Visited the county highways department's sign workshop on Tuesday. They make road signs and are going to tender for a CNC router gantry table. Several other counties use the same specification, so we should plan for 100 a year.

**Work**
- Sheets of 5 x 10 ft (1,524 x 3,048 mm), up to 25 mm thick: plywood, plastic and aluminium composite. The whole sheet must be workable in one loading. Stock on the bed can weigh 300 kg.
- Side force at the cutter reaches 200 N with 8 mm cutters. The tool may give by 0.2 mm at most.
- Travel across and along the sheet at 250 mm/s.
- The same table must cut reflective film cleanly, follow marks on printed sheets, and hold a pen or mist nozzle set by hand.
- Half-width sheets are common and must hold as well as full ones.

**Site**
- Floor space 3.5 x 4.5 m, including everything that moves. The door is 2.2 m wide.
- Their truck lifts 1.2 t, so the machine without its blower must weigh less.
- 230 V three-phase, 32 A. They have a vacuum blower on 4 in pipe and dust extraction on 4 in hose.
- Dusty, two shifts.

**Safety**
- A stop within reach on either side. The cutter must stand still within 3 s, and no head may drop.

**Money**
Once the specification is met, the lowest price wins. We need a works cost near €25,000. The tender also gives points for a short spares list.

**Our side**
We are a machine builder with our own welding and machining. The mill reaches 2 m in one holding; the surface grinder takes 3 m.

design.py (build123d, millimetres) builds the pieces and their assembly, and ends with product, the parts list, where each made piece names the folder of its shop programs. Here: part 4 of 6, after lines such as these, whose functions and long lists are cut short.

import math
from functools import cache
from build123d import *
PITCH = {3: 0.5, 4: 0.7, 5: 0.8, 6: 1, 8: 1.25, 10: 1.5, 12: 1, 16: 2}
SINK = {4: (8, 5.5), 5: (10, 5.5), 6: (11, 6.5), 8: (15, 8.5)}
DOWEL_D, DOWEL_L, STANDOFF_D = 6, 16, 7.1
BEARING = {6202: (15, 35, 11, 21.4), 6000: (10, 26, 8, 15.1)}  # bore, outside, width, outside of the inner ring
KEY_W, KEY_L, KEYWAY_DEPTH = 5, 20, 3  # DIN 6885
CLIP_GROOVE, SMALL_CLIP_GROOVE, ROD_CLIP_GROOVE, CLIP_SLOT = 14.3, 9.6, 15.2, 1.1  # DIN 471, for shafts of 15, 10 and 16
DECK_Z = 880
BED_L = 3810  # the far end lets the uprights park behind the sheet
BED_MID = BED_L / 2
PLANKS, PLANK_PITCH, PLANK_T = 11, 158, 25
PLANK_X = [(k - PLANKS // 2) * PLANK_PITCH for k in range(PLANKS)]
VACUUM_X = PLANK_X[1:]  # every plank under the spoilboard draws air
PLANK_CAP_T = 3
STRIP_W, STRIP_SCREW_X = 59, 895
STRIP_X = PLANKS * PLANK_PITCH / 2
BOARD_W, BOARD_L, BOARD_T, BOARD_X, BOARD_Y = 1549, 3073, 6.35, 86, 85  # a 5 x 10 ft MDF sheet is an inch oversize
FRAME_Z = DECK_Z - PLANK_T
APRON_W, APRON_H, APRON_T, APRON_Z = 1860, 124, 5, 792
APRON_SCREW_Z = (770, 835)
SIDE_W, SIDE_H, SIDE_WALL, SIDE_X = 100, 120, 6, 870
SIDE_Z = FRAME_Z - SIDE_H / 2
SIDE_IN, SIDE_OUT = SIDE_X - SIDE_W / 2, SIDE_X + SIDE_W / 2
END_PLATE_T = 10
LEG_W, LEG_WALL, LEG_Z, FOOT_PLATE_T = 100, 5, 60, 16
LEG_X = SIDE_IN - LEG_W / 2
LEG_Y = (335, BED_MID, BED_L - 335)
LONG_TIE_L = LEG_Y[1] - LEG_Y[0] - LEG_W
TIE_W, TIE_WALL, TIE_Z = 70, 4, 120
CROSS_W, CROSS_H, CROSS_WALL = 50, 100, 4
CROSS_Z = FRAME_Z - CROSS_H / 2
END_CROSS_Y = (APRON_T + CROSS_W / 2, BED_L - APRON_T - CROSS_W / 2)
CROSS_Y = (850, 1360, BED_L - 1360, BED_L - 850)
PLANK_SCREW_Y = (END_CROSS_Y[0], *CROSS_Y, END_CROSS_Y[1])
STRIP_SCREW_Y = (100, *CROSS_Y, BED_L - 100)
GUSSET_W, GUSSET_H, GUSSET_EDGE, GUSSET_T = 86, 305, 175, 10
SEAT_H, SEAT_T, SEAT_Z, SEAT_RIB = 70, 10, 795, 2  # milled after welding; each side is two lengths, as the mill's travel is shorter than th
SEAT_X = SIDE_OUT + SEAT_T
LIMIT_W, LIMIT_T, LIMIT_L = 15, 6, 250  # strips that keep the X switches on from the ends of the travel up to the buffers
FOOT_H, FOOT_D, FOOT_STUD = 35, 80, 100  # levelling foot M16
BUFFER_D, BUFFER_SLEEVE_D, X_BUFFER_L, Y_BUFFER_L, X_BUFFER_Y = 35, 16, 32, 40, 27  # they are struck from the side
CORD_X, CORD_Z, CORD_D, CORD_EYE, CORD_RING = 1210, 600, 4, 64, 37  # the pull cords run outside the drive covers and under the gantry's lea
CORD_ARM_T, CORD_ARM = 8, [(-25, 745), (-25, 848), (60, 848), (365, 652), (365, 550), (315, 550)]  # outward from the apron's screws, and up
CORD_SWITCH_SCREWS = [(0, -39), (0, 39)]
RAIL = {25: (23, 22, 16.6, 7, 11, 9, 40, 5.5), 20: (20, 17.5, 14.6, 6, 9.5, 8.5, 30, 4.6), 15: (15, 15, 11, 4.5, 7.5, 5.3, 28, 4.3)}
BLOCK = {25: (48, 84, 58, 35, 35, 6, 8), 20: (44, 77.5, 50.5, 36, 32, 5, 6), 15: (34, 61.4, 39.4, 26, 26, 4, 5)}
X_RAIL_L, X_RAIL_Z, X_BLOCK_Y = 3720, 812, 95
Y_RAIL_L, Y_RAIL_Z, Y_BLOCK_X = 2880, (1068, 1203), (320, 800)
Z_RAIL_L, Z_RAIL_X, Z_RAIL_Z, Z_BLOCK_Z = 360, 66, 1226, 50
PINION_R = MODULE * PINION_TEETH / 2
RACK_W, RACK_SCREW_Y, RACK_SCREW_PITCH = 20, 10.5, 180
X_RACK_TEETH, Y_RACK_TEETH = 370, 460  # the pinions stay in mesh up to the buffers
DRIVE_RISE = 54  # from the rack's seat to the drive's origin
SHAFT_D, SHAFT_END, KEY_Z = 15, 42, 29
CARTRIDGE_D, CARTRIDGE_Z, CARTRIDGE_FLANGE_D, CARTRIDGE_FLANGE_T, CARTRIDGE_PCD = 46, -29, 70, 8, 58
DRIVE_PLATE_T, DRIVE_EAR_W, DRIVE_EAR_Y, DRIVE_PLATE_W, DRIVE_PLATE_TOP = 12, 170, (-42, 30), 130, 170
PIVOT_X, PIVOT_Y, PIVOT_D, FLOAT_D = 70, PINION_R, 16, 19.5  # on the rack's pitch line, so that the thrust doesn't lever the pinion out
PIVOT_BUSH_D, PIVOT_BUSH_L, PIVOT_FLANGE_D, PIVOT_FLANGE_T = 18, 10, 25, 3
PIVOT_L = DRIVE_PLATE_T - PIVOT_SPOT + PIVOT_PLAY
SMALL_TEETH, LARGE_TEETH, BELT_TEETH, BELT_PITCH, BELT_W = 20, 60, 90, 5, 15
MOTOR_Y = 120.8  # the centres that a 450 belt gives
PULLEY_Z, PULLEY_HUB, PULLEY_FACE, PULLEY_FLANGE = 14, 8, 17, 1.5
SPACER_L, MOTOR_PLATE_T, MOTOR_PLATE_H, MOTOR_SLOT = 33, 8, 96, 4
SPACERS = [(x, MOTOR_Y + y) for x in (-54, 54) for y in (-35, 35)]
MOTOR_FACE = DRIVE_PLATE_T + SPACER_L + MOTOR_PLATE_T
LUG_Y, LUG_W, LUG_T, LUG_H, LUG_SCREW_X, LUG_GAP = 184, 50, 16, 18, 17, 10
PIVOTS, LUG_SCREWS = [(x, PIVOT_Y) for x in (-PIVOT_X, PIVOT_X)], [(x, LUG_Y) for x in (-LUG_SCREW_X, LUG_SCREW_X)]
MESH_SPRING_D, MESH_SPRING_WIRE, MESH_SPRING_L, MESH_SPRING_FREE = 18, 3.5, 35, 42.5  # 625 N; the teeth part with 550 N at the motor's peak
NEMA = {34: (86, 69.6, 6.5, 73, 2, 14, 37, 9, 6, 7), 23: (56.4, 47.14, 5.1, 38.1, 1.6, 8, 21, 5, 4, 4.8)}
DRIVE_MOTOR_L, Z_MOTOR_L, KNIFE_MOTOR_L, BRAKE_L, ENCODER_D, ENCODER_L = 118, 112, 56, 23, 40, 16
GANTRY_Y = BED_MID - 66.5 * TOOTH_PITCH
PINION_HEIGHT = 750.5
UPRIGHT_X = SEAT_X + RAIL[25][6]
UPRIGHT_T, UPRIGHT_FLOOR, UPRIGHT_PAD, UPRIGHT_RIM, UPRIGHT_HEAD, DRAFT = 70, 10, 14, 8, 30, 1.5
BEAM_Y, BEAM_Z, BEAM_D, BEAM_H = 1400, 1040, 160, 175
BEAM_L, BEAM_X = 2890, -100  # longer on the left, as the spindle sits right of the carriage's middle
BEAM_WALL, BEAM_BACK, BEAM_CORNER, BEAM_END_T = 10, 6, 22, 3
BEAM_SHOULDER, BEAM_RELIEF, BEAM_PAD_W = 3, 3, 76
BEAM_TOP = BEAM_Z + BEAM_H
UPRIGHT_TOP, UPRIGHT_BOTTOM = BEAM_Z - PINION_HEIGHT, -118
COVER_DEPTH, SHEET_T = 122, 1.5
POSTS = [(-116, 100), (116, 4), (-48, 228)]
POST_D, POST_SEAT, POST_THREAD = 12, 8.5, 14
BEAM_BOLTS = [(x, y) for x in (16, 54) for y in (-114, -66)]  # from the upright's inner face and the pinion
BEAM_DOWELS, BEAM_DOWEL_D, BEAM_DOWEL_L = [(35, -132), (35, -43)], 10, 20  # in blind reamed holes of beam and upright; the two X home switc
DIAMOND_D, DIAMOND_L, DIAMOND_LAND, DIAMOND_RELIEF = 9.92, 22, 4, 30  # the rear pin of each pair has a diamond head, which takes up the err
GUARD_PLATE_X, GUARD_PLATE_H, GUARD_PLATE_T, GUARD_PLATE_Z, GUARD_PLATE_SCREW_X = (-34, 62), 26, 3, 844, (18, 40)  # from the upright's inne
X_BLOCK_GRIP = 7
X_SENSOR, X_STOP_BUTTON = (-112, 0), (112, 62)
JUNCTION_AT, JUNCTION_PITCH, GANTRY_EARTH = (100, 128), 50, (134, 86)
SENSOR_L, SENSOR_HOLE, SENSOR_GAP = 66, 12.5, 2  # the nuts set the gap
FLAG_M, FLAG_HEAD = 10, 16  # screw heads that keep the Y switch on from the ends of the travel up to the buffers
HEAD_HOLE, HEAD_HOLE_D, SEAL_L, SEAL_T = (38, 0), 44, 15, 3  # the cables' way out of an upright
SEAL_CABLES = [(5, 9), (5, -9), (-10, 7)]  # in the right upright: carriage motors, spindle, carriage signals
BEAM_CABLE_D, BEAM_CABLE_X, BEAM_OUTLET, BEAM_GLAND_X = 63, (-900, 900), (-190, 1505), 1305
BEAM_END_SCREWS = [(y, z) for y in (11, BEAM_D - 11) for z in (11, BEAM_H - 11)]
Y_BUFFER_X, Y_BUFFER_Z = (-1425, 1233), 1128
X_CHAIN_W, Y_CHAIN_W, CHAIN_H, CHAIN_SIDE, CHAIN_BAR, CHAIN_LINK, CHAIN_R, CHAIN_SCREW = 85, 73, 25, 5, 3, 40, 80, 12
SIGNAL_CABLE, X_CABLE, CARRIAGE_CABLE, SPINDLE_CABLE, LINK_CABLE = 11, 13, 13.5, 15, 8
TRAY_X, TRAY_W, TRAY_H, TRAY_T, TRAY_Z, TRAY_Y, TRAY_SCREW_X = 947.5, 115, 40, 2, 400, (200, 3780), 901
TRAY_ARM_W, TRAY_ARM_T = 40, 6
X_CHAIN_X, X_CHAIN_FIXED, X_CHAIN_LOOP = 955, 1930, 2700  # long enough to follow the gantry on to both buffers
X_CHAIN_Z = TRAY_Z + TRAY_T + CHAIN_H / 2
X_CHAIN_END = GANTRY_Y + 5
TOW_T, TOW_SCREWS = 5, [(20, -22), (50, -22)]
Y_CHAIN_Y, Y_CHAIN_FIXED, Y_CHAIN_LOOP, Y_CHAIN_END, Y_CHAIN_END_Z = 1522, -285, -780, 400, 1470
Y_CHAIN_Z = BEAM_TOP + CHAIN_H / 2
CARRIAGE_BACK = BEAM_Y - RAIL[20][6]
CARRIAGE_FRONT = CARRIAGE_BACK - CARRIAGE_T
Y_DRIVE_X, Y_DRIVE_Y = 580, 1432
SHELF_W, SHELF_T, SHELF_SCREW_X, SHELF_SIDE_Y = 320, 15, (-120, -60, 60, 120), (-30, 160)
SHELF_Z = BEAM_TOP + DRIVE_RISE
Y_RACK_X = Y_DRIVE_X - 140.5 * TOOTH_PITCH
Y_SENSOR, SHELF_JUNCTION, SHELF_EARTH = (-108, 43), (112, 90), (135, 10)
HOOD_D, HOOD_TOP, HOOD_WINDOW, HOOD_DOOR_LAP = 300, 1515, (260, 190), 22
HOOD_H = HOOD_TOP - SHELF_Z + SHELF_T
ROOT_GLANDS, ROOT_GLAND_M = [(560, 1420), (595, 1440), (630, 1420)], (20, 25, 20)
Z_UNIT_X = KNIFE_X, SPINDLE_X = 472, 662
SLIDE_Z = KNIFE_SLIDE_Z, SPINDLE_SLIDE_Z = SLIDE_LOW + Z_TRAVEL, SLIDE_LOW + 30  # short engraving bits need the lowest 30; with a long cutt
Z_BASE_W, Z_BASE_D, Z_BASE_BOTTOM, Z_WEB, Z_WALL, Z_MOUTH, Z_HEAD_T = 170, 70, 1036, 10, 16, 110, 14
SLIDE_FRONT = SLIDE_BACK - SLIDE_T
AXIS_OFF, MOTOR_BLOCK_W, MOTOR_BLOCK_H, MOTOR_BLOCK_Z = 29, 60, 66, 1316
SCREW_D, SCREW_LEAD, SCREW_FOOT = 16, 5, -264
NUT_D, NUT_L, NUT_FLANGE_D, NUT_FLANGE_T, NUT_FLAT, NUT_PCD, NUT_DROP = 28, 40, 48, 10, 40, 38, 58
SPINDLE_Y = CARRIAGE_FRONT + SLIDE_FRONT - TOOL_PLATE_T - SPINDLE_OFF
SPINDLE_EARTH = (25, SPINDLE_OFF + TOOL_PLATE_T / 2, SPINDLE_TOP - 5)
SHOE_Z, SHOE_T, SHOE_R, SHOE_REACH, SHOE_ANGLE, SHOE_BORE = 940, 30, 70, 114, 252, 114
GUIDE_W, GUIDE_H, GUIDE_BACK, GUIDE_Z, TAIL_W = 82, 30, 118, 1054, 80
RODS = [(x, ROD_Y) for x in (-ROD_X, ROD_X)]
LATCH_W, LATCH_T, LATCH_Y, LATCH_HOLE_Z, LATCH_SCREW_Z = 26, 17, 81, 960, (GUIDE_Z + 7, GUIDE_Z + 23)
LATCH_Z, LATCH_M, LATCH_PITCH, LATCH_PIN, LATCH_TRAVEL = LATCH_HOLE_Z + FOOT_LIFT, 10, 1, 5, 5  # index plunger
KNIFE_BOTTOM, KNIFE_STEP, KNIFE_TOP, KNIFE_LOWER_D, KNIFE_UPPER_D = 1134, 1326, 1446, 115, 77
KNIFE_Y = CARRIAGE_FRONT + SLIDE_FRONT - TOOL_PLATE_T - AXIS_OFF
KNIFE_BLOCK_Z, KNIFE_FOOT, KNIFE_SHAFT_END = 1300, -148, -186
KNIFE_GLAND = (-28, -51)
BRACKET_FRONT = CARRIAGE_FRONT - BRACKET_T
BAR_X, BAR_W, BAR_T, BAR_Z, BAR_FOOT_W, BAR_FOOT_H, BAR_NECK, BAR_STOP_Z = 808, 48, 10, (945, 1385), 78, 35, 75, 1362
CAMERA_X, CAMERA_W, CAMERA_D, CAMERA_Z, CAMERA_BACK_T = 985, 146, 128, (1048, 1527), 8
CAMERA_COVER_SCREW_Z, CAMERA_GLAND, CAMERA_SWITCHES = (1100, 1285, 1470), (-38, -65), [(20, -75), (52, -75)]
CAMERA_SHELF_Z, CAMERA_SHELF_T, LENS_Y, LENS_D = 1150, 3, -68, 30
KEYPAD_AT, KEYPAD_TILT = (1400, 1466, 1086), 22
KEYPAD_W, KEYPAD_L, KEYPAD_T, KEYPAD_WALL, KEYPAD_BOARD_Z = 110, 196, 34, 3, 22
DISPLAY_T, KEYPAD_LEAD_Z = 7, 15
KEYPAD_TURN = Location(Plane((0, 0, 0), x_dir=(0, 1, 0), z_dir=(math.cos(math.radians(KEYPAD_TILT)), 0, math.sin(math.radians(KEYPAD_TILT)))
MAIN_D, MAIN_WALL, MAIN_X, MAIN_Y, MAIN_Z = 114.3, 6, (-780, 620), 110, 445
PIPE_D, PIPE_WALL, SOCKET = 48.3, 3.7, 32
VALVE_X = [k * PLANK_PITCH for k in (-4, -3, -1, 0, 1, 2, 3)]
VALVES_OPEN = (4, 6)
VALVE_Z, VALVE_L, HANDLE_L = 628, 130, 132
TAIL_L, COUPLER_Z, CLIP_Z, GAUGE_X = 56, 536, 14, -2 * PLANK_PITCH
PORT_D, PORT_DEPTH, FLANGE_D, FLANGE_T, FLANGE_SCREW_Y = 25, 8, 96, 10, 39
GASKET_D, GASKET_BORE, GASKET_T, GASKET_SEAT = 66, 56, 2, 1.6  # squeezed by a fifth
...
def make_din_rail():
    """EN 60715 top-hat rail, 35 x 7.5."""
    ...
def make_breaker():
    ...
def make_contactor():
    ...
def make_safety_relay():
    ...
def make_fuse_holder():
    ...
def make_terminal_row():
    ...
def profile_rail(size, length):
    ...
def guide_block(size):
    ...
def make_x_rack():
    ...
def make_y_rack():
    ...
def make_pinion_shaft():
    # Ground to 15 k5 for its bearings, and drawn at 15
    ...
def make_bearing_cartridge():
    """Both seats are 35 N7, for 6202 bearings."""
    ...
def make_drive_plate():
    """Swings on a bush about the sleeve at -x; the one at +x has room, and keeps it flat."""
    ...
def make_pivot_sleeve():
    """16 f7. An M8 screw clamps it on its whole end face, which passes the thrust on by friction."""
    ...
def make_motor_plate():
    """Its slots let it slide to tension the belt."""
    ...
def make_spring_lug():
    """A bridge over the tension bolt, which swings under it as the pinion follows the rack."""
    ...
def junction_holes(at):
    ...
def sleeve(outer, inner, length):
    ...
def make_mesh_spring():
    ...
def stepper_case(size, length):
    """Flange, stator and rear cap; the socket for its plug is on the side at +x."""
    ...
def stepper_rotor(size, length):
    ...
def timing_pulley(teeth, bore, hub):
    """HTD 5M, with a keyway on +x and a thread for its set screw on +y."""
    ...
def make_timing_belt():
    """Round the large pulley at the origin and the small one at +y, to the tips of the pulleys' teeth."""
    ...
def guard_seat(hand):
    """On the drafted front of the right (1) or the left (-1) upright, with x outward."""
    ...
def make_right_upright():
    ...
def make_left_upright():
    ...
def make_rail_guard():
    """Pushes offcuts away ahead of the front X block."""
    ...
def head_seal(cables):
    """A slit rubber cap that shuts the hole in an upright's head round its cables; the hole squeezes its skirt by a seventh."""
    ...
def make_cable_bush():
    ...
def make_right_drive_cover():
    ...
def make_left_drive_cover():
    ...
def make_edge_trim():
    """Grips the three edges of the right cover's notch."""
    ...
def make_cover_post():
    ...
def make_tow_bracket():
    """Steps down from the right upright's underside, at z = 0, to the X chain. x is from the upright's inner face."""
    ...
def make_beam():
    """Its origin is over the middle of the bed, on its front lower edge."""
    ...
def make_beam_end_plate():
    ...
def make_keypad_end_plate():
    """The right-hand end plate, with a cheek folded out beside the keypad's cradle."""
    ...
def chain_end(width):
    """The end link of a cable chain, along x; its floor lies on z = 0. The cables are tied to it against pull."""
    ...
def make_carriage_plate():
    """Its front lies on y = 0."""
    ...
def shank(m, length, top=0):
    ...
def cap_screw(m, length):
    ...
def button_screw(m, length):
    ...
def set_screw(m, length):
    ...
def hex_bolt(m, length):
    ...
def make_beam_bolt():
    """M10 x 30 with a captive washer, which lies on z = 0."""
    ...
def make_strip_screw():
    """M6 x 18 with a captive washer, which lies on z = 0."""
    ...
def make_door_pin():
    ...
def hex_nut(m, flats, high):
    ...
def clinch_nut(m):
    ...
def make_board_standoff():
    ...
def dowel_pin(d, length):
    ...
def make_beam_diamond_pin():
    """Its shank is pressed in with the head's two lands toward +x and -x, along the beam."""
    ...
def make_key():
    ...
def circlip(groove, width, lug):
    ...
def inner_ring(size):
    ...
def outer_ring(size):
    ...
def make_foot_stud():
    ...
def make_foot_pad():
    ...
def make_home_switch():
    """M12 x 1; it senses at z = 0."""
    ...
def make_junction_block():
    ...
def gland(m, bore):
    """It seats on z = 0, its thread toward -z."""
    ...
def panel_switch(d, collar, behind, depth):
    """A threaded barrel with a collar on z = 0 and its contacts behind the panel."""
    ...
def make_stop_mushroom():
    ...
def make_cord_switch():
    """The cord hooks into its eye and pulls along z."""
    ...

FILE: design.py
def make_ring_bolt():
    with BuildPart() as bolt:
        turned([(0, 5), (10, 5), (10, 0), *shank(8, 13)])
        with Locations(*facing(RIGHT, [(0, 0, CORD_RING - 17)])):
            rod(34, -4, 4)
            rod(20, -4, 4, Mode.SUBTRACT)
    return bolt.part


def make_toggle_switch():
    with BuildPart() as switch:
        rod(6, -4, 7)
        rod(3, 7, 19)
        block(both(13), both(8), (-14, -SHEET_T))
    return switch.part


# ---------------------------------------------------------------- Where the copies go

def frame_at(origin, x_dir, z_dir):
    return Location(Plane(origin, x_dir=x_dir, z_dir=z_dir))


def within(frames, places):
    return [frame * place for frame in frames for place in places]


def at(*points):
    return [Pos(*point) for point in points]


def lifted(spots, z):
    return [(x, y, z) for x, y in spots]


def upright_spots(spots, y):
    """Points of x and z, on a plane across the bed."""
    return [(x, y, z) for x, z in spots]


HANDS = (1, -1)  # right, left
SIDES = [Pos(0, BED_MID) * Rot(0, 0, turn) for turn in (0, 180)]

LEGS = [(hand * LEG_X, y) for hand in HANDS for y in LEG_Y]
UPRIGHTS = [frame_at((hand * UPRIGHT_X, GANTRY_Y, PINION_HEIGHT), (0, hand, 0), (hand, 0, 0)) for hand in HANDS]
SHELF = Pos(Y_DRIVE_X, Y_DRIVE_Y, SHELF_Z)
DRIVES = [*within(UPRIGHTS, at((0, 0, UPRIGHT_PAD))), SHELF]
MOTORS = within(DRIVES, [Pos(0, MOTOR_Y, MOTOR_FACE) * Rot(180, 0, 0)])
PULLEYS = [within(DRIVES, at((0, y, PULLEY_Z))) for y in (0, MOTOR_Y)]
Z_UNITS = at(*[(x, CARRIAGE_FRONT) for x in Z_UNIT_X])
SLIDES = [unit * Pos(0, SLIDE_FRONT, z) for unit, z in zip(Z_UNITS, SLIDE_Z)]
NUTS = [unit * Pos(0, -Z_WEB - AXIS_OFF, z - NUT_DROP) for unit, z in zip(Z_UNITS, SLIDE_Z)]
SPINDLE, KNIFE = Pos(SPINDLE_X, SPINDLE_Y), Pos(KNIFE_X, KNIFE_Y)
LINES = [*within(Z_UNITS, at((0, -Z_WEB - AXIS_OFF, MOTOR_BLOCK_Z))), KNIFE * Pos(0, 0, KNIFE_BLOCK_Z)]
LINE_FEET = [line * Pos(0, 0, z) for line, z in zip(LINES, (SCREW_FOOT, SCREW_FOOT, KNIFE_FOOT))]
LINE_MOTORS = within(LINES, [Pos(0, 0, MOTOR_BLOCK_H) * Rot(180, 0, 0)])
BAR, CAMERA = Pos(BAR_X, BRACKET_FRONT), Pos(CAMERA_X, BRACKET_FRONT)
KEYPAD = Pos(*KEYPAD_AT) * KEYPAD_TURN
DOOR = frame_at((0, CABINET_Y[0] - DOOR_GAP, 0), RIGHT, FRONT)
OUTLET = frame_at((-CABINET_W / 2 - CABINET_T, *OUTLET_AT), BACK, LEFT)
PANEL = frame_at((0, CABINET_Y[1] - PANEL_OFF - PANEL_T, CABINET_MID), RIGHT, FRONT)
X_RAILS = within(SIDES, [frame_at((SEAT_X, 0, X_RAIL_Z), BACK, RIGHT)])
Y_RAILS = [frame_at((BEAM_X, BEAM_Y, z), RIGHT, FRONT) for z in Y_RAIL_Z]
Z_RAILS = within(Z_UNITS, [frame_at((x, -Z_BASE_D, Z_RAIL_Z), UP, FRONT) for x in both(2 * Z_RAIL_X)])
X_RACKS = within(SIDES, [frame_at((SEAT_X, y, PINION_HEIGHT + PINION_R), BACK, RIGHT) for y in X_RACK_Y])
Y_RACK = Pos(Y_RACK_X, Y_DRIVE_Y + PINION_R, BEAM_TOP)
FLANGE_SEATS, BRANCH_SEATS = [facing(DOWN, [(x, MAIN_Y + y, FRAME_Z - t) for x in places for y in both(2 * FLANGE_SCREW_Y)]) for places, t in ((VALVE_X, FLANGE_T), (BRANCH_X, BRANCH_FLANGE_T))]
USB_SEAT = facing(RIGHT, [(CABINET_W / 2 + CABINET_T, *USB_AT)])[0]
VALVES = at(*[(x, MAIN_Y, VALVE_Z) for x in VALVE_X])
X_BUFFERS = within(SIDES, facing(RIGHT, [(SEAT_X, y, X_RAIL_Z) for y in spread(2, BED_L - 2 * X_BUFFER_Y)]))
Y_BUFFERS = facing(FRONT, [(x, BEAM_Y - BEAM_SHOULDER, Y_BUFFER_Z) for x in Y_BUFFER_X])
CORD_ARMS = within(SIDES, [frame_at((SIDE_X, -BED_MID, 0), RIGHT, FRONT), frame_at((-SIDE_X, -BED_MID - CORD_ARM_T, 0), LEFT, BACK)])
CORD_SWITCHES = [frame_at((hand * CORD_X, 0, CORD_Z), LEFT, BACK) for hand in HANDS]
COVER_FACE = UPRIGHT_T + COVER_DEPTH
COVERS = within(UPRIGHTS, [Pos(0, 0, COVER_FACE) * Rot(0, 180, 0)])
HOOD_DOOR = frame_at((Y_DRIVE_X, CARRIAGE_BACK + HOOD_D, HOOD_TOP - HOOD_H / 2), LEFT, BACK)
# Earth tags: panel, cabinet floor and base, gantry, carriage, spindle plate, cabinet door. The coat is masked under each
EARTHS = [PANEL * Pos(*EARTH_AT), frame_at((*FLOOR_EARTH, CABINET_Z + CABINET_T), FRONT, UP), UPRIGHTS[0] * Pos(*GANTRY_EARTH, UPRIGHT_FLOOR) * Rot(0, 0, 90), SHELF * Pos(*SHELF_EARTH) * Rot(0, 0, 90),
          SPINDLE * frame_at(SPINDLE_EARTH, LEFT, UP), DOOR * frame_at(DOOR_EARTH, LEFT, DOWN)]
JUNCTIONS = [*[upright * Pos(hand * JUNCTION_AT[0], JUNCTION_AT[1], UPRIGHT_FLOOR) for upright, hand in zip(UPRIGHTS, HANDS)], SHELF * Pos(*SHELF_JUNCTION)]
BUTTONS = facing(FRONT, [(SWITCH_X + x, APRON_T + 1, BUTTON_Z) for x in both(BUTTON_PITCH)])
GLANDS = [*at(*lifted(ROOT_GLANDS, HOOD_TOP)), KNIFE * Pos(*KNIFE_GLAND, KNIFE_STEP), CAMERA * Pos(*CAMERA_GLAND, CAMERA_Z[1]), *facing(RIGHT, [(CABINET_W / 2 + CABINET_T, y, z) for y, z in CABINET_GLANDS])]
GLAND_M, GLAND_WALLS = (*ROOT_GLAND_M, 20, 20, *CABINET_GLAND_M), [SHEET_T] * 5 + [CABINET_T] * len(CABINET_GLANDS)
BEAM_BACK_HOLES = facing(BACK, [(x, BEAM_Y + BEAM_D, BEAM_Z + BEAM_H / 2) for x in (*BEAM_CABLE_X, BEAM_GLAND_X)])
GUARD_PLATES = [upright * guard_seat(hand) for upright, hand in zip(UPRIGHTS, HANDS)]
BUSHES = within([SPINDLE], at(*lifted(RODS, SHOE_Z)))
LATCH = SPINDLE * facing(LEFT, [(-GUIDE_W / 2 - LATCH_T, LATCH_Y, LATCH_Z)])[0]
CHAIN_ENDS = [frame_at((X_CHAIN_X, X_CHAIN_FIXED + CHAIN_LINK / 2, X_CHAIN_Z - CHAIN_H / 2), BACK, UP), frame_at((X_CHAIN_X, X_CHAIN_END + CHAIN_LINK / 2, X_CHAIN_Z + 2 * CHAIN_R + CHAIN_H / 2), BACK, DOWN),
              *at(*[(x - CHAIN_LINK / 2, Y_CHAIN_Y, z - CHAIN_H / 2) for x, z in ((Y_CHAIN_FIXED, Y_CHAIN_Z), (Y_CHAIN_END, Y_CHAIN_END_Z))])]
SWITCH_SEATS = [*[upright * Pos(hand * X_SENSOR[0], X_SENSOR[1]) for upright, hand in zip(UPRIGHTS, HANDS)], SHELF * Pos(*Y_SENSOR, -SHELF_T)]
RING_LIGHT = CAMERA * Pos(0, LENS_Y, CAMERA_SHELF_Z - 70)
KEYPAD_GLAND = KEYPAD * facing(FRONT, [(0, -KEYPAD_L / 2, KEYPAD_LEAD_Z)])[0]


def on_uprights(spots, z):
    """The same spots on both uprights, which mirror each other."""
    return [upright * Pos(hand * u, v, z) for upright, hand in zip(UPRIGHTS, HANDS) for u, v in spots]


def over_uprights(spots, z):
    return at(*[(hand * (UPRIGHT_X + x), GANTRY_Y + y, z) for hand in HANDS for x, y in spots])


def in_both_edges(width, spots):
    return [place for way in (RIGHT, LEFT) for place in facing(way, [(way[0] * width / 2, y, z) for y, z in spots])]


def rail_screws(rails, size, length):
    return within(rails, at(*[(x, 0, RAIL[size][1] - RAIL[size][5]) for x in rail_holes(length)]))


def rack_screws(racks, teeth):
    return within(racks, at(*[(x, RACK_SCREW_Y, RACK_W - SINK[5][1]) for x in rack_holes(teeth)]))


def gland_seats(m, inside=False):
    return [place * Pos(0, 0, -(wall + 5) * inside) for place, size, wall in zip(GLANDS, GLAND_M, GLAND_WALLS) if size == m]


def on_panel(centres, spots, z, normal=UP):
    return within([PANEL], facing(normal, lifted(moved_by(centres, spots), z)))


placed, standards = {}, {}


def copies(name, piece, places):
    """The piece at each place. The product's lists take their copies' names and axes from what is noted here."""
    placed[name] = placed.get(name, []) + places
    if piece.label:
        standards[name] = {"bought": piece.label}
    return [place * piece for place in places]


def every(*names):
    return [f"{name}-{k + 1}" for name in names for k in range(len(placed[name]))]


def only(name, *numbers):
    return [f"{name}-{number}" for number in numbers]


def share(k, count, *names):
    """The copies that belong to unit k of so many equal units."""
    return [copy for name in names for copy in every(name)[k * len(placed[name]) // count:(k + 1) * len(placed[name]) // count]]


def pairs(these, those, join):
    return [[this, that, join] for this, that in zip(these, those)]


def spot(place, *point):
    return [round(value, 2) for value in (place * Pos(*point)).position]


def heading(place, way=UP):
    return [round(value, 4) + 0 for value in (place * Pos(*way)).position - place.position]


def put(these, way, travel):
    return [{"put": these, "from": list(way), "travel": travel}]


def fit(these, travel=60, way=UP):
    """Each copy comes from a side of its own frame, as a screw does along its axis."""
    sides = {}
    for copy in these:
        name, number = copy.rsplit("-", 1)
        sides.setdefault(tuple(heading(placed[name][int(number) - 1], way)), []).append(copy)
    return [step for side, alike in sides.items() for step in put(alike, side, travel)]


def built(name, first, steps, way, travel):
    """A group that is built aside on its first copies, and then put in."""
    return [{"group": name, "steps": [{"put": first}, *steps]}, *put([f"@{name}"], way, travel)]


def male(d, top, bottom, pitch=None):
    return {"male": True, "d": d, "pitch": pitch or PITCH[d], "from": [0, 0, top], "to": [0, 0, bottom]}


def female(d, points, way, depth, pitch=None):
    return [{"male": False, "d": d, "pitch": pitch or PITCH[d], "from": list(point), "to": list(Vector(point) + Vector(way) * depth)} for point in points]


def bought(name, material, finish, grams, threads=(), **more):
    return {"bought": name, "material": material, "finish": finish, "grams": round(grams, 1), **({"threads": list(threads)} if threads else {}), **more}


def thin_nut(name, material, finish, grams, m, high, pitch):
    return bought(name, material, finish, grams, female(m, [(0, 0, 0)], UP, high, pitch))


def block_threads(size):
    return female(BLOCK[size][5], lifted(block_holes(size), RAIL[size][6]), DOWN, BLOCK[size][6])


def station(body, point, way):
    return [body, [round(value, 1) for value in point], [round(value, 3) + 0 for value in Vector(way).normalized()]]


def run(body, d, *corners):
    """A cable's way on one body: straight from corner to corner, with bends of 3.6 diameters' radius."""
    points = [Vector(*corner) for corner in corners]
    legs = [b - a for a, b in zip(points, points[1:])]
    stations = [station(body, points[0], legs[0])]
    for k, (corner, before, after) in enumerate(zip(points[1:], legs, legs[1:])):
        a, b, half = before.normalized(), after.normalized(), math.radians(before.get_angle(after)) / 2
        reach = min(3.6 * d * math.tan(half), before.length * (0.49 if k else 0.98), after.length * (0.49 if k < len(legs) - 2 else 0.98))
        middle = corner + (b - a).normalized() * reach * math.tan(half / 2)
        stations += [station(body, corner - a * reach, a), station(body, middle, a + b), station(body, corner + b * reach, b)]
    return [*stations, station(body, points[-1], legs[-1])]


def cable(d, through, finish="black rubber"):
    return {"d": d, "finish": finish, "through": through}


def lead(body, d, *corners, finish="black rubber"):
    return cable(d, run(body, d, *corners), finish)


def jumper(d, start, end, depth, finish="grey rubber"):
    """Between two terminals on the cabinet's panel, at a depth in front of it."""
    return lead("base", d, spot(PANEL, *start), spot(PANEL, *start[:2], depth), spot(PANEL, *end[:2], depth), spot(PANEL, *end), finish=finish)


def through_x_chain(off):
    x, top = X_CHAIN_X + off, X_CHAIN_Z + 2 * CHAIN_R
    return [station("base", (x, X_CHAIN_FIXED + CHAIN_LINK, X_CHAIN_Z), BACK), station("base", (x, X_CHAIN_LOOP, X_CHAIN_Z), BACK), station("base", (x, X_CHAIN_LOOP + CHAIN_R, X_CHAIN_Z + CHAIN_R), UP),
            station("base", (x, X_CHAIN_LOOP, top), FRONT), station("gantry", (x, X_CHAIN_END + CHAIN_LINK, top), FRONT)]


def through_y_chain(off):
    y = Y_CHAIN_Y + off
    return [station("gantry", (Y_CHAIN_FIXED - CHAIN_LINK, y, Y_CHAIN_Z), LEFT), station("gantry", (Y_CHAIN_LOOP, y, Y_CHAIN_Z), LEFT), station("gantry", (Y_CHAIN_LOOP - CHAIN_R, y, Y_CHAIN_Z + CHAIN_R), UP),
            station("gantry", (Y_CHAIN_LOOP, y, Y_CHAIN_Z + 2 * CHAIN_R), RIGHT), station("carriage", (Y_CHAIN_END - CHAIN_LINK, y, Y_CHAIN_END_Z), RIGHT)]


if __name__ == "__main__":
    assembly = Compound(children=[
        *copies("Side beam", make_side_beam(), within(SIDES, at((SIDE_X, 0, SIDE_Z)))),  # Side beam
        *copies("Beam plug", make_beam_plug(), [frame_at((hand * SIDE_X, y, SIDE_Z), RIGHT, FRONT) for y in (APRON_T + END_PLATE_T, BED_L - APRON_T) for hand in HANDS]),  # Beam plug
        *copies("Rail seat", make_rail_seat(), within(SIDES, at((SEAT_X, 0, SEAT_Z)))),  # Rail seat
        *copies("Second rail seat", make_second_rail_seat(), within(SIDES, at((SEAT_X, 0, SEAT_Z)))),  # Second rail seat
        *copies("Limit strip", make_limit_strip(), at(*[(hand * (SIDE_OUT + LIMIT_T / 2), LIMIT_Y[end], SEAT_Z - SEAT_H / 2) for hand, end in ((1, 0), (-1, 0), (1, 1))])),  # Limit strip
        *copies("Leg", make_leg(), at(*lifted(LEGS, LEG_Z + FOOT_PLATE_T))),  # Leg
        *copies("Foot plate", make_foot_plate(), at(*lifted(LEGS, LEG_Z))),  # Foot plate
        *copies("Gusset", make_gusset(), within(SIDES, [frame_at((SIDE_IN, y - BED_MID + GUSSET_T / 2, FRAME_Z - SIDE_H), RIGHT, FRONT) for y in LEG_Y])),  # Gusset
        *copies("Cross member", make_cross_member(), at(*[(0, y, CROSS_Z) for y in CROSS_Y])),  # Cross member
        *copies("End member", make_end_member(), within(SIDES, at((0, END_CROSS_Y[0] - BED_MID, CROSS_Z)))),  # End member
        *copies("Leg member", make_leg_member(), at(*[(0, y, CROSS_Z) for y in LEG_Y])),  # Leg member
        *copies("Tie", make_tie(), at(*[(0, y, TIE_Z) for y in LEG_Y])),  # Tie
        *copies("Long tie", make_long_tie(), within(SIDES, [Pos(LEG_X, y, TIE_Z) * Rot(0, 0, 90) for y in both(LONG_TIE_L + LEG_W)])),  # Long tie
        *copies("Cabinet bearer", make_cabinet_bearer(), at(*[(0, y, TIE_Z) for y in BEARER_Y])),  # Cabinet bearer
        *copies("Tray arm", make_tray_arm(), [frame_at((SIDE_IN, y - TRAY_ARM_W / 2, TRAY_Z), RIGHT, BACK) for y in LEG_Y]),  # Tray arm
        *copies("Foot stud", make_foot_stud(), at(*lifted(LEGS, FOOT_H))),  # Foot stud
        *copies("Foot pad", make_foot_pad(), at(*lifted(LEGS, FOOT_H))),  # Foot pad
        *copies("Foot lock nut", hex_nut(16, 24, 14.8), at(*lifted(LEGS, LEG_Z - 14.8))),  # Foot lock nut
        *copies("Apron", make_apron(), within(SIDES, [frame_at((0, APRON_T - BED_MID, APRON_Z), RIGHT, FRONT)])),  # Apron
        *copies("Apron screw", button_screw(8, 16), within(SIDES, facing(FRONT, [(0, -BED_MID, z) for z in APRON_SCREW_Z]))),  # Apron screw
        *copies("Cord arm", make_cord_arm(), CORD_ARMS),  # Cord arm
        *copies("Cord arm screw", button_screw(8, 25), within(SIDES, facing(FRONT, [(x, -BED_MID - CORD_ARM_T, z) for x in both(2 * SIDE_X) for z in APRON_SCREW_Z]))),  # Cord arm screw
        *copies("Cord switch", make_cord_switch(), CORD_SWITCHES),  # Cord switch
        *copies("Cord switch screw", cap_screw(5, 14), within(CORD_SWITCHES, at(*lifted(CORD_SWITCH_SCREWS, 6)))),  # Cord switch screw
        *copies("Ring bolt", make_ring_bolt(), [frame_at((hand * CORD_X, BED_L, CORD_Z), RIGHT, FRONT) for hand in HANDS]),  # Ring bolt
        *copies("Manifold guard", make_manifold_guard(), [frame_at((hand * GUARD_X, APRON_T + 1, FRAME_Z - CROSS_H), LEFT, BACK) for hand in HANDS]),  # Manifold guard
        *copies("Button bracket", make_button_bracket(), [frame_at((SWITCH_X, APRON_T + 1, FRAME_Z - CROSS_H), LEFT, BACK)]),  # Button bracket
        *copies("Hanger screw", cap_screw(5, 10), facing(DOWN, [(x, END_CROSS_Y[0], FRAME_Z - CROSS_H - CABINET_T) for x in HANGER_SCREWS])),  # Hanger screw
        *copies("Push button", panel_switch(16, 21, 11, 34), BUTTONS),  # Push button
        *copies("Push button nut", hex_nut(16, 19, 3), within(BUTTONS, at((0, 0, -CABINET_T - 3)))),  # Push button nut
        *copies("Deck plank", make_deck_plank(), at(*[(x, BED_MID, FRAME_Z) for x in PLANK_X if x not in VACUUM_X])),  # Deck plank
        *copies("Vacuum plank", make_vacuum_plank(), at(*[(x, BED_MID, FRAME_Z) for x in VACUUM_X])),  # Vacuum plank
        *copies("Edge strip", make_edge_strip(), within(SIDES, at((STRIP_X, 0, FRAME_Z)))),  # Edge strip
        *copies("Plank cap", make_plank_cap(), within(SIDES, [frame_at((x, PLANK_CAP_T - BED_MID, FRAME_Z), RIGHT, FRONT) for x in PLANK_X])),  # Plank cap
        *copies("Plank screw", cap_screw(6, 14), facing(DOWN, [(x, y, FRAME_Z - CROSS_WALL) for x in PLANK_X for y in PLANK_SCREW_Y])),  # Plank screw
        *copies("Strip screw", make_strip_screw(), facing(DOWN, [(hand * STRIP_SCREW_X, y, FRAME_Z - SIDE_WALL) for hand in HANDS for y in STRIP_SCREW_Y])),  # Strip screw
        *copies("Spoilboard", make_spoilboard(), at((BOARD_X, BOARD_Y, DECK_Z))),  # Spoilboard
        *copies("Manifold", make_manifold(), at((0, MAIN_Y, MAIN_Z))),  # Manifold
        *copies("Manifold hanger", make_manifold_hanger(), at(*[(x, MAIN_Y, MAIN_Z) for x in STRAP_X])),  # Manifold hanger
        *copies("Manifold screw", cap_screw(8, 12), facing(BACK, upright_spots(moved_by([(x, 0) for x in STRAP_X], STRAP_SCREWS), STRAP_Y + STRAP_T))),  # Manifold screw
        *copies("Pipe cap", make_pipe_cap(), facing(RIGHT, [(MAIN_X[1], MAIN_Y, MAIN_Z)])),  # Pipe cap
        *copies("Pipe coupling", make_pipe_coupling(), facing(LEFT, [(MAIN_X[0], MAIN_Y, MAIN_Z)])),  # Pipe coupling
        *copies("Pipe tail", make_pipe_tail(), at(*[(x, MAIN_Y, z) for z in (COUPLER_Z - 3 - TAIL_L, VALVE_Z - VALVE_L / 2 + SOCKET - TAIL_L) for x in VALVE_X])),  # Pipe tail
        *copies("Coupler sleeve", make_coupler_sleeve(), at(*[(x, MAIN_Y, COUPLER_Z) for x in VALVE_X])),  # Coupler sleeve
        *copies("Hose clip", make_hose_clip(), at(*[(x, MAIN_Y, COUPLER_Z + z) for z in both(2 * CLIP_Z) for x in VALVE_X])),  # Hose clip
        *copies("Valve body", make_valve_body(), VALVES),  # Valve body
        *copies("Valve handle", make_valve_handle(), [valve * Rot(0, 90 * (k in VALVES_OPEN), 0) for k, valve in enumerate(VALVES)]),  # Valve handle
        *copies("Riser", make_riser(), at(*[(x, MAIN_Y, RISER_Z) for x in PLAIN_X])),  # Riser
        *copies("Tee nipple", make_tee_nipple(), at(*[(x, MAIN_Y, RISER_Z + z) for z in (0, RISER_L - NIPPLE_L) for x in TEE_X])),  # Tee nipple
        *copies("Reducing tee", make_reducing_tee(), at(*[(x, MAIN_Y, TEE_Z) for x in TEE_X])),  # Reducing tee
        *copies("Branch pipe", make_branch_pipe(), facing(RIGHT, [(x - PLANK_PITCH + FITTING_STOP, MAIN_Y, TEE_Z) for x in BRANCH_X])),  # Branch pipe
        *copies("Branch tee", make_branch_tee(), at((BRANCH_X[1], MAIN_Y, TEE_Z))),  # Branch tee
        *copies("Branch elbow", make_branch_elbow(), at(*[(x, MAIN_Y, TEE_Z) for x in BRANCH_X[::2]])),  # Branch elbow
        *copies("Branch riser", make_branch_riser(), at(*[(x, MAIN_Y, TEE_Z + FITTING_STOP) for x in BRANCH_X])),  # Branch riser
        *copies("Branch flange", make_branch_flange(), at(*[(x, MAIN_Y, FRAME_Z) for x in BRANCH_X])),  # Branch flange
        *copies("Branch gasket", sleeve(BRANCH_GASKET_D, BRANCH_GASKET_BORE, GASKET_T), at(*[(x, MAIN_Y, FRAME_Z - GASKET_SEAT) for x in BRANCH_X])),  # Branch gasket
        *copies("Branch screw", cap_screw(6, 30), within(BRANCH_SEATS, at((0, 0, WASHER_T)))),  # Branch screw
        *copies("Deck flange", make_deck_flange(), at(*[(x, MAIN_Y, FRAME_Z) for x in VALVE_X])),  # Deck flange
        *copies("Flange gasket", sleeve(GASKET_D, GASKET_BORE, GASKET_T), at(*[(x, MAIN_Y, FRAME_Z - GASKET_SEAT) for x in VALVE_X])),  # Flange gasket
        *copies("Flange washer", sleeve(12, 6.4, WASHER_T), FLANGE_SEATS + BRANCH_SEATS),  # Flange washer
        *copies("Flange screw", cap_screw(6, 20), within(FLANGE_SEATS, at((0, 0, WASHER_T)))),  # Flange screw
        *copies("Gauge case", make_gauge_case(), at((GAUGE_X, MAIN_Y, MAIN_Z + MAIN_D / 2))),  # Gauge case
        *copies("Gauge dial", make_gauge_dial(), at((GAUGE_X, MAIN_Y, MAIN_Z + MAIN_D / 2))),  # Gauge dial
        *copies("Cabinet shell", make_cabinet_shell(), at((0, 0, 0))),  # Cabinet shell
        *copies("Cabinet vent side", make_cabinet_vent_side(), [frame_at((-CABINET_W / 2 - CABINET_T, 0, 0), BACK, RIGHT)]),  # Cabinet vent side
        *copies("Cabinet gland side", make_cabinet_gland_side(), [frame_at((CABINET_W / 2, 0, 0), BACK, RIGHT)]),  # Cabinet gland side
        *copies("Cabinet jamb", make_cabinet_jamb(), [frame_at((hand * CABINET_W / 2, CABINET_Y[0] + CABINET_T, CABINET_MID), (hand, 0, 0), FRONT) for hand in HANDS]),  # Cabinet jamb
        *copies("Cabinet screw", cap_screw(6, 10), at(*[(x, y, CABINET_Z + CABINET_T) for x in both(2 * BEARER_SCREW_X) for y in BEARER_Y])),  # Cabinet screw
        *copies("Door nut", sleeve(STANDOFF_D, 5, CABINET_T + DOOR_GAP), facing(FRONT, upright_spots(DOOR_SCREWS, CABINET_Y[0] + CABINET_T))),  # Door nut
        *copies("Door pin", make_door_pin(), at(*lifted(DOOR_PINS, CABINET_TOP - CABINET_T))),  # Door pin
        *copies("Cabinet door", make_cabinet_door(), [DOOR]),  # Cabinet door
        *copies("Door seal", make_door_seal(), [DOOR]),  # Door seal
        *copies("Door handle", make_door_handle(), within([DOOR], at(*lifted(HANDLE_AT, CABINET_T)))),  # Door handle
        *copies("Handle screw", button_screw(5, 12), within([DOOR], facing(DOWN, HANDLE_SCREWS))),  # Handle screw
        *copies("Door screw", button_screw(5, 10), within([DOOR], at(*lifted(DOOR_SCREWS, CABINET_T)))),  # Door screw
        *copies("Air inlet", make_air_inlet(), [DOOR * Pos(*VENT_AT, CABINET_T)]),  # Air inlet
        *copies("Fan frame", make_fan_frame(), [DOOR * Pos(*VENT_AT) * Rot(180, 0, 0)]),  # Fan frame
        *copies("Fan rotor", make_fan_rotor(), [DOOR * Pos(*VENT_AT) * Rot(180, 0, 0)]),  # Fan rotor
        *copies("Fan screw", cap_screw(4, 50), within([DOOR], at(*lifted(moved_by([VENT_AT], square(FAN_PITCH)), CABINET_T + 4)))),  # Fan screw
        *copies("Fan nut", hex_nut(4, 7, 5), within([DOOR], facing(DOWN, lifted(moved_by([VENT_AT], square(FAN_PITCH)), -38)))),  # Fan nut
        *copies("Air outlet", make_air_inlet(), [OUTLET]),  # Air outlet
        *copies("Outlet screw", cap_screw(4, 14), within([OUTLET], at(*lifted(square(FAN_PITCH), 4)))),  # Outlet screw
        *copies("Outlet nut", hex_nut(4, 7, 5), within([OUTLET], facing(DOWN, lifted(square(FAN_PITCH), -CABINET_T)))),  # Outlet nut
        *copies("Panel standoff", sleeve(STANDOFF_D, 5, PANEL_OFF), on_panel([(0, 0)], PANEL_SCREWS, -PANEL_T - PANEL_OFF)),  # Panel standoff
        *copies("Mounting panel", make_mounting_panel(), [PANEL]),  # Mounting panel
        *copies("Panel screw", cap_screw(5, 12), on_panel([(0, 0)], PANEL_SCREWS, 0)),  # Panel screw
        *copies("Earth tag", make_earth_tag(), EARTHS),  # Earth tag
        *copies("Earth screw", cap_screw(5, 8), within(EARTHS[:-1], at((0, 0, 0.8)))),  # Earth screw
        *copies("Door earth screw", button_screw(5, 10), [DOOR * Pos(*DOOR_EARTH, CABINET_T)]),  # Door earth screw
        *copies("Door earth nut", hex_nut(5, 8, 4.7), [EARTHS[-1] * Pos(0, 0, 0.8)]),  # Door earth nut
        *copies("Stepper driver", make_stepper_driver(), within([PANEL], at(*DRIVER_AT))),  # Stepper driver

        *copies("Driver screw", cap_screw(4, 8), on_panel(DRIVER_AT, DRIVER_HOLES, 3) + on_panel([INVERTER_AT], INVERTER_HOLES, 4) + on_panel([RESISTOR_AT], RESISTOR_HOLES, 3)),  # Driver screw
        *copies("Inverter", make_inverter(), [PANEL * Pos(*INVERTER_AT)]),  # Inverter
        *copies("Braking resistor", make_braking_resistor(), [PANEL * Pos(*RESISTOR_AT)]),  # Braking resistor
        *copies("Motor supply", make_motor_supply(), within([PANEL], at(*SUPPLY_48_AT))),  # Motor supply
        *copies("Motor supply screw", button_screw(4, 6), on_panel(SUPPLY_48_AT, SUPPLY_48_HOLES, -PANEL_T, DOWN)),  # Motor supply screw
        *copies("Control supply", make_control_supply(), [PANEL * Pos(*SUPPLY_24_AT)]),  # Control supply
        *copies("Control supply screw", button_screw(3, 5), on_panel([SUPPLY_24_AT], SUPPLY_24_HOLES, -PANEL_T, DOWN)),  # Control supply screw
        *copies("DIN rail", make_din_rail(), [PANEL * Pos(*DIN_RAIL_AT)]),  # DIN rail
        *copies("DIN rail screw", button_screw(4, 6), on_panel([DIN_RAIL_AT], DIN_RAIL_HOLES, 1)),  # DIN rail screw
        *copies("Breaker", make_breaker(), on_panel([DIN_RAIL_AT], [(DIN_UNITS[0], 0)], 0)),  # Breaker
        *copies("Contactor", make_contactor(), on_panel([DIN_RAIL_AT], [(u, 0) for u in DIN_UNITS[2:4]], 0)),  # Contactor
        *copies("Safety relay", make_safety_relay(), on_panel([DIN_RAIL_AT], [(DIN_UNITS[4], 0)], 0)),  # Safety relay
        *copies("Fuse holder", make_fuse_holder(), on_panel([DIN_RAIL_AT], [(DIN_UNITS[1], 0)], 0)),  # Fuse holder
        *copies("Terminal row", make_terminal_row(), on_panel([DIN_RAIL_AT], [(DIN_UNITS[5], 0)], 0)),  # Terminal row
        *copies("Board standoff", make_board_standoff(), on_panel([MOTION_AT], MOTION_HOLES, 0)),  # Board standoff
        *copies("Motion board", make_motion_board(), [PANEL * Pos(*MOTION_AT, MOTION_OFF)]),  # Motion board
        *copies("Board screw", cap_screw(3, 6), on_panel([MOTION_AT], MOTION_HOLES, MOTION_OFF + PCB_T)),  # Board screw
        *copies("Cable gland", gland(20, 12.5), gland_seats(20) + BEAM_BACK_HOLES[2:]),  # Cable gland
        *copies("Gland nut", hex_nut(20, 26, 5), gland_seats(20, inside=True)),  # Gland nut
        *copies("Large gland", gland(25, 17), gland_seats(25)),  # Large gland
        *copies("Large gland nut", hex_nut(25, 32, 5), gland_seats(25, inside=True)),  # Large gland nut
        *copies("USB socket", make_usb_socket(), [USB_SEAT]),  # USB socket
        *copies("USB socket nut", hex_nut(20, 26, 5), [USB_SEAT * Pos(0, 0, -5 - CABINET_T)]),  # USB socket nut
        *copies("X rail", profile_rail(25, X_RAIL_L), X_RAILS),  # X rail
        *copies("X rail screw", cap_screw(6, 20), rail_screws(X_RAILS, 25, X_RAIL_L)),  # X rail screw
        *copies("X rack", make_x_rack(), X_RACKS),  # X rack
        *copies("X rack screw", cap_screw(5, 20), rack_screws(X_RACKS, X_RACK_TEETH)),  # X rack screw
        *copies("Home flag", cap_screw(FLAG_M, 16), at(*lifted(Y_FLAGS, BEAM_TOP))),  # Home flag
        *copies("X buffer", sleeve(BUFFER_D, BUFFER_SLEEVE_D, X_BUFFER_L), X_BUFFERS),  # X buffer
        *copies("X buffer sleeve", sleeve(BUFFER_SLEEVE_D, 8.2, X_BUFFER_L), X_BUFFERS),  # X buffer sleeve
        *copies("X buffer screw", button_screw(8, 40), within(X_BUFFERS, at((0, 0, X_BUFFER_L)))),  # X buffer screw
        *copies("Y buffer", sleeve(BUFFER_D, BUFFER_SLEEVE_D, Y_BUFFER_L), Y_BUFFERS),  # Y buffer
        *copies("Y buffer sleeve", sleeve(BUFFER_SLEEVE_D, 8.2, Y_BUFFER_L), Y_BUFFERS),  # Y buffer sleeve
        *copies("Y buffer screw", button_screw(8, 50), within(Y_BUFFERS, at((0, 0, Y_BUFFER_L)))),  # Y buffer screw
        *copies("Chain tray", make_chain_tray(), [frame_at((TRAY_X, 0, TRAY_Z), BACK, UP)]),  # Chain tray
        *copies("Tray screw", button_screw(6, 8), at(*[(TRAY_SCREW_X, y, TRAY_Z + TRAY_T) for y in LEG_Y])),  # Tray screw
        *copies("Tray nut", clinch_nut(5), facing(DOWN, [(X_CHAIN_X + x, X_CHAIN_FIXED + CHAIN_LINK / 2, TRAY_Z) for x in both(2 * CHAIN_SCREW)])),  # Tray nut
        *copies("Chain end", chain_end(X_CHAIN_W), CHAIN_ENDS[:2]),  # Chain end
        *copies("Y chain end", chain_end(Y_CHAIN_W), CHAIN_ENDS[2:]),  # Y chain end
        *copies("Chain screw", button_screw(5, 8), within(CHAIN_ENDS, at(*[(0, y, CHAIN_BAR) for y in both(2 * CHAIN_SCREW)]))),  # Chain screw
        *copies("X block", guide_block(25), within(UPRIGHTS, at(*[(y, X_RAIL_Z - PINION_HEIGHT, -RAIL[25][6]) for y in both(2 * X_BLOCK_Y)]))),  # X block
        *copies("Right upright", make_right_upright(), UPRIGHTS[:1]),  # Right upright
        *copies("Left upright", make_left_upright(), UPRIGHTS[1:]),  # Left upright
        *copies("X block screw", cap_screw(6, 14), on_uprights(X_BLOCK_SCREWS, X_BLOCK_GRIP)),  # X block screw
        *copies("Rail guard", make_rail_guard(), GUARD_PLATES),  # Rail guard
        *copies("Rail guard screw", button_screw(5, 12), within(GUARD_PLATES, at(*[(x, 0, GUARD_PLATE_T) for x in GUARD_PLATE_SCREW_X]))),  # Rail guard screw
        *copies("Beam dowel", dowel_pin(BEAM_DOWEL_D, BEAM_DOWEL_L), over_uprights(BEAM_DOWELS[:1], BEAM_Z - BEAM_DOWEL_L / 2 - 1)),  # Beam dowel
        *copies("Beam diamond pin", make_beam_diamond_pin(), over_uprights(BEAM_DOWELS[1:], BEAM_Z - DIAMOND_L / 2)),  # Beam diamond pin
        *copies("Beam", make_beam(), at((0, BEAM_Y, BEAM_Z))),  # Beam
        *copies("Beam bolt", make_beam_bolt(), over_uprights(BEAM_BOLTS, BEAM_Z + BEAM_WALL)),  # Beam bolt
        *copies("Right head seal", head_seal(zip(SEAL_CABLES, (CARRIAGE_CABLE, SPINDLE_CABLE, LINK_CABLE))), over_uprights([HEAD_HOLE], BEAM_Z)[:1]),  # Right head seal
        *copies("Left head seal", head_seal([((0, 0), LINK_CABLE)]), over_uprights([HEAD_HOLE], BEAM_Z)[1:]),  # Left head seal
        *copies("Cable bush", make_cable_bush(), BEAM_BACK_HOLES[:2] + at((*BEAM_OUTLET, BEAM_TOP))),  # Cable bush
        *copies("Beam end plate", make_beam_end_plate(), [frame_at((BEAM_X - BEAM_L / 2 - BEAM_END_T, BEAM_Y, BEAM_Z), BACK, RIGHT)]),  # Beam end plate
        *copies("Keypad end plate", make_keypad_end_plate(), [frame_at((BEAM_X + BEAM_L / 2, BEAM_Y, BEAM_Z), BACK, RIGHT)]),  # Keypad end plate
        *copies("End plate screw", button_screw(6, 16), within(at((BEAM_X, BEAM_Y, BEAM_Z)), in_both_edges(BEAM_L + 2 * BEAM_END_T, BEAM_END_SCREWS))),  # End plate screw
        *copies("Tow bracket", make_tow_bracket(), at((UPRIGHT_X, GANTRY_Y, PINION_HEIGHT + UPRIGHT_BOTTOM))),  # Tow bracket
        *copies("Tow screw", cap_screw(6, 14), facing(DOWN, [(UPRIGHT_X + x, GANTRY_Y + y, PINION_HEIGHT + UPRIGHT_BOTTOM - TOW_T) for x, y in TOW_SCREWS])),  # Tow screw
        *copies("Home switch", make_home_switch(), [seat * Pos(0, 0, SENSOR_GAP - off) for seat, off in zip(SWITCH_SEATS, [UPRIGHT_X - SIDE_OUT - LIMIT_T] * 2 + [DRIVE_RISE - SHELF_T - FLAG_M])]),  # Home switch
        *copies("Switch nut", hex_nut(12, 17, 4), [seat * Pos(0, 0, z) for seat, wall in zip(SWITCH_SEATS, (UPRIGHT_FLOOR, UPRIGHT_FLOOR, SHELF_T)) for z in (-4, wall)]),  # Switch nut
        *copies("Junction block", make_junction_block(), JUNCTIONS),  # Junction block
        *copies("Junction screw", cap_screw(4, 12), within(JUNCTIONS, at(*lifted(junction_holes((0, 0)), 4)))),  # Junction screw
        *copies("Post stud", set_screw(6, 20), on_uprights(POSTS, POST_SEAT + 11.5)),  # Post stud
        *copies("Cover post", make_cover_post(), on_uprights(POSTS, POST_SEAT)),  # Cover post
        *copies("Right drive cover", make_right_drive_cover(), COVERS[:1]),  # Right drive cover
        *copies("Edge trim", make_edge_trim(), COVERS[:1]),  # Edge trim
        *copies("Left drive cover", make_left_drive_cover(), COVERS[1:]),  # Left drive cover
        *copies("Drive cover screw", button_screw(6, 12), on_uprights(POSTS, COVER_FACE)),  # Drive cover screw
        *copies("Stop button", panel_switch(22, 29.5, 15, 47), on_uprights([X_STOP_BUTTON], COVER_FACE)),  # Stop button
        *copies("Stop mushroom", make_stop_mushroom(), on_uprights([X_STOP_BUTTON], COVER_FACE)),  # Stop mushroom
        *copies("Stop button nut", sleeve(29, 22, 6), on_uprights([X_STOP_BUTTON], COVER_FACE - SHEET_T - 6)),  # Stop button nut
        *copies("Drive plate", make_drive_plate(), DRIVES),  # Drive plate
        *copies("Bearing cartridge", make_bearing_cartridge(), DRIVES),  # Bearing cartridge
        *copies("Cartridge screw", cap_screw(5, 16), within(DRIVES, facing(DOWN, lifted(ring_of(3, CARTRIDGE_PCD, 90), -CARTRIDGE_FLANGE_T)))),  # Cartridge screw
        *copies("Pinion bearing outer", outer_ring(6202), within(DRIVES, at((0, 0, CARTRIDGE_Z), (0, 0, DRIVE_PLATE_T - BEARING[6202][2])))),  # Pinion bearing outer
        *copies("Pinion bearing inner", inner_ring(6202), within(DRIVES, at((0, 0, CARTRIDGE_Z), (0, 0, DRIVE_PLATE_T - BEARING[6202][2])))),  # Pinion bearing inner
        *copies("Pinion shaft", make_pinion_shaft(), DRIVES),  # Pinion shaft
        *copies("Pinion circlip", circlip(CLIP_GROOVE, 2.2, 3.6), within(DRIVES, at((0, 0, DRIVE_PLATE_T + 0.05)))),  # Pinion circlip
        *copies("Pinion key", make_key(), within(DRIVES, at((SHAFT_D / 2 - KEYWAY_DEPTH, 0, KEY_Z)))),  # Pinion key
        *copies("Large pulley", timing_pulley(LARGE_TEETH, SHAFT_D, 50), PULLEYS[0]),  # Large pulley
        *copies("Large pulley screw", set_screw(5, 16), within(PULLEYS[0], facing(BACK, [(0, SHAFT_D / 2 + 16, PULLEY_HUB / 2)]))),  # Large pulley screw
        *copies("Timing belt", make_timing_belt(), within(PULLEYS[0], at((0, 0, PULLEY_HUB + PULLEY_FLANGE + PULLEY_FACE / 2)))),  # Timing belt
        *copies("Small pulley", timing_pulley(SMALL_TEETH, NEMA[34][5], 26), PULLEYS[1]),  # Small pulley
        *copies("Small pulley screw", set_screw(5, 6), within(PULLEYS[1], facing(BACK, [(0, NEMA[34][5] / 2 + 6, PULLEY_HUB / 2)]))),  # Small pulley screw
        *copies("Motor key", make_key(), within(DRIVES, at((NEMA[34][5] / 2 - KEYWAY_DEPTH, MOTOR_Y, KEY_Z)))),  # Motor key
        *copies("Spacer", sleeve(12, 6.4, SPACER_L), within(DRIVES, at(*lifted(SPACERS, DRIVE_PLATE_T)))),  # Spacer
        *copies("Motor plate", make_motor_plate(), within(DRIVES, at((0, MOTOR_Y, MOTOR_FACE - MOTOR_PLATE_T)))),  # Motor plate
        *copies("Spacer screw", cap_screw(6, 50), within(DRIVES, at(*lifted(SPACERS, MOTOR_FACE)))),  # Spacer screw
        *copies("Drive motor", stepper_case(34, DRIVE_MOTOR_L), MOTORS),  # Drive motor
        *copies("Drive rotor", stepper_rotor(34, DRIVE_MOTOR_L), MOTORS),  # Drive rotor
        *copies("Drive motor screw", cap_screw(6, 16), within(MOTORS, facing(DOWN, lifted(square(NEMA[34][1]), -NEMA[34][7])))),  # Drive motor screw
        *copies("Pivot bush", sleeve(PIVOT_BUSH_D + 0.03, PIVOT_D, PIVOT_BUSH_L), within(DRIVES, at((*PIVOTS[0], 1)))),  # Pivot bush
        *copies("Pivot sleeve", make_pivot_sleeve(), within(DRIVES, at(*PIVOTS))),  # Pivot sleeve
        *copies("Pivot screw", cap_screw(8, 30), within(DRIVES, at(*lifted(PIVOTS, PIVOT_L + PIVOT_FLANGE_T)))),  # Pivot screw
        *copies("Spring lug", make_spring_lug(), within(DRIVES, at((0, LUG_Y)))),  # Spring lug
        *copies("Lug screw", cap_screw(6, 30), within(DRIVES, at(*lifted(LUG_SCREWS, LUG_H)))),  # Lug screw
        *copies("Mesh spring", make_mesh_spring(), within(DRIVES, facing(BACK, [(0, LUG_Y + LUG_T / 2, DRIVE_PLATE_T / 2)]))),  # Mesh spring
        *copies("Spring washer", sleeve(18, 6.4, 1.6), within(DRIVES, facing(BACK, [(0, LUG_Y + LUG_T / 2 + MESH_SPRING_L, DRIVE_PLATE_T / 2)]))),  # Spring washer
        *copies("Tension bolt", hex_bolt(6, 70), within(DRIVES, facing(BACK, [(0, LUG_Y + LUG_T / 2 + MESH_SPRING_L + 1.6, DRIVE_PLATE_T / 2)]))),  # Tension bolt
        *copies("Tension nut", hex_nut(6, 10, 3), within(DRIVES, facing(BACK, [(0, DRIVE_PLATE_TOP, DRIVE_PLATE_T / 2)]))),  # Tension nut
        *copies("Y rail", profile_rail(20, Y_RAIL_L), Y_RAILS),  # Y rail
        *copies("Y rail screw", cap_screw(5, 16), rail_screws(Y_RAILS, 20, Y_RAIL_L)),  # Y rail screw
        *copies("Y rack", make_y_rack(), [Y_RACK]),  # Y rack
        *copies("Y rack screw", cap_screw(5, 25), rack_screws([Y_RACK], Y_RACK_TEETH)),  # Y rack screw
        *copies("Y block", guide_block(20), within(Y_RAILS, at(*[(x - BEAM_X, 0) for x in Y_BLOCK_X]))),  # Y block
        *copies("Carriage plate", make_carriage_plate(), at((0, CARRIAGE_FRONT))),  # Carriage plate
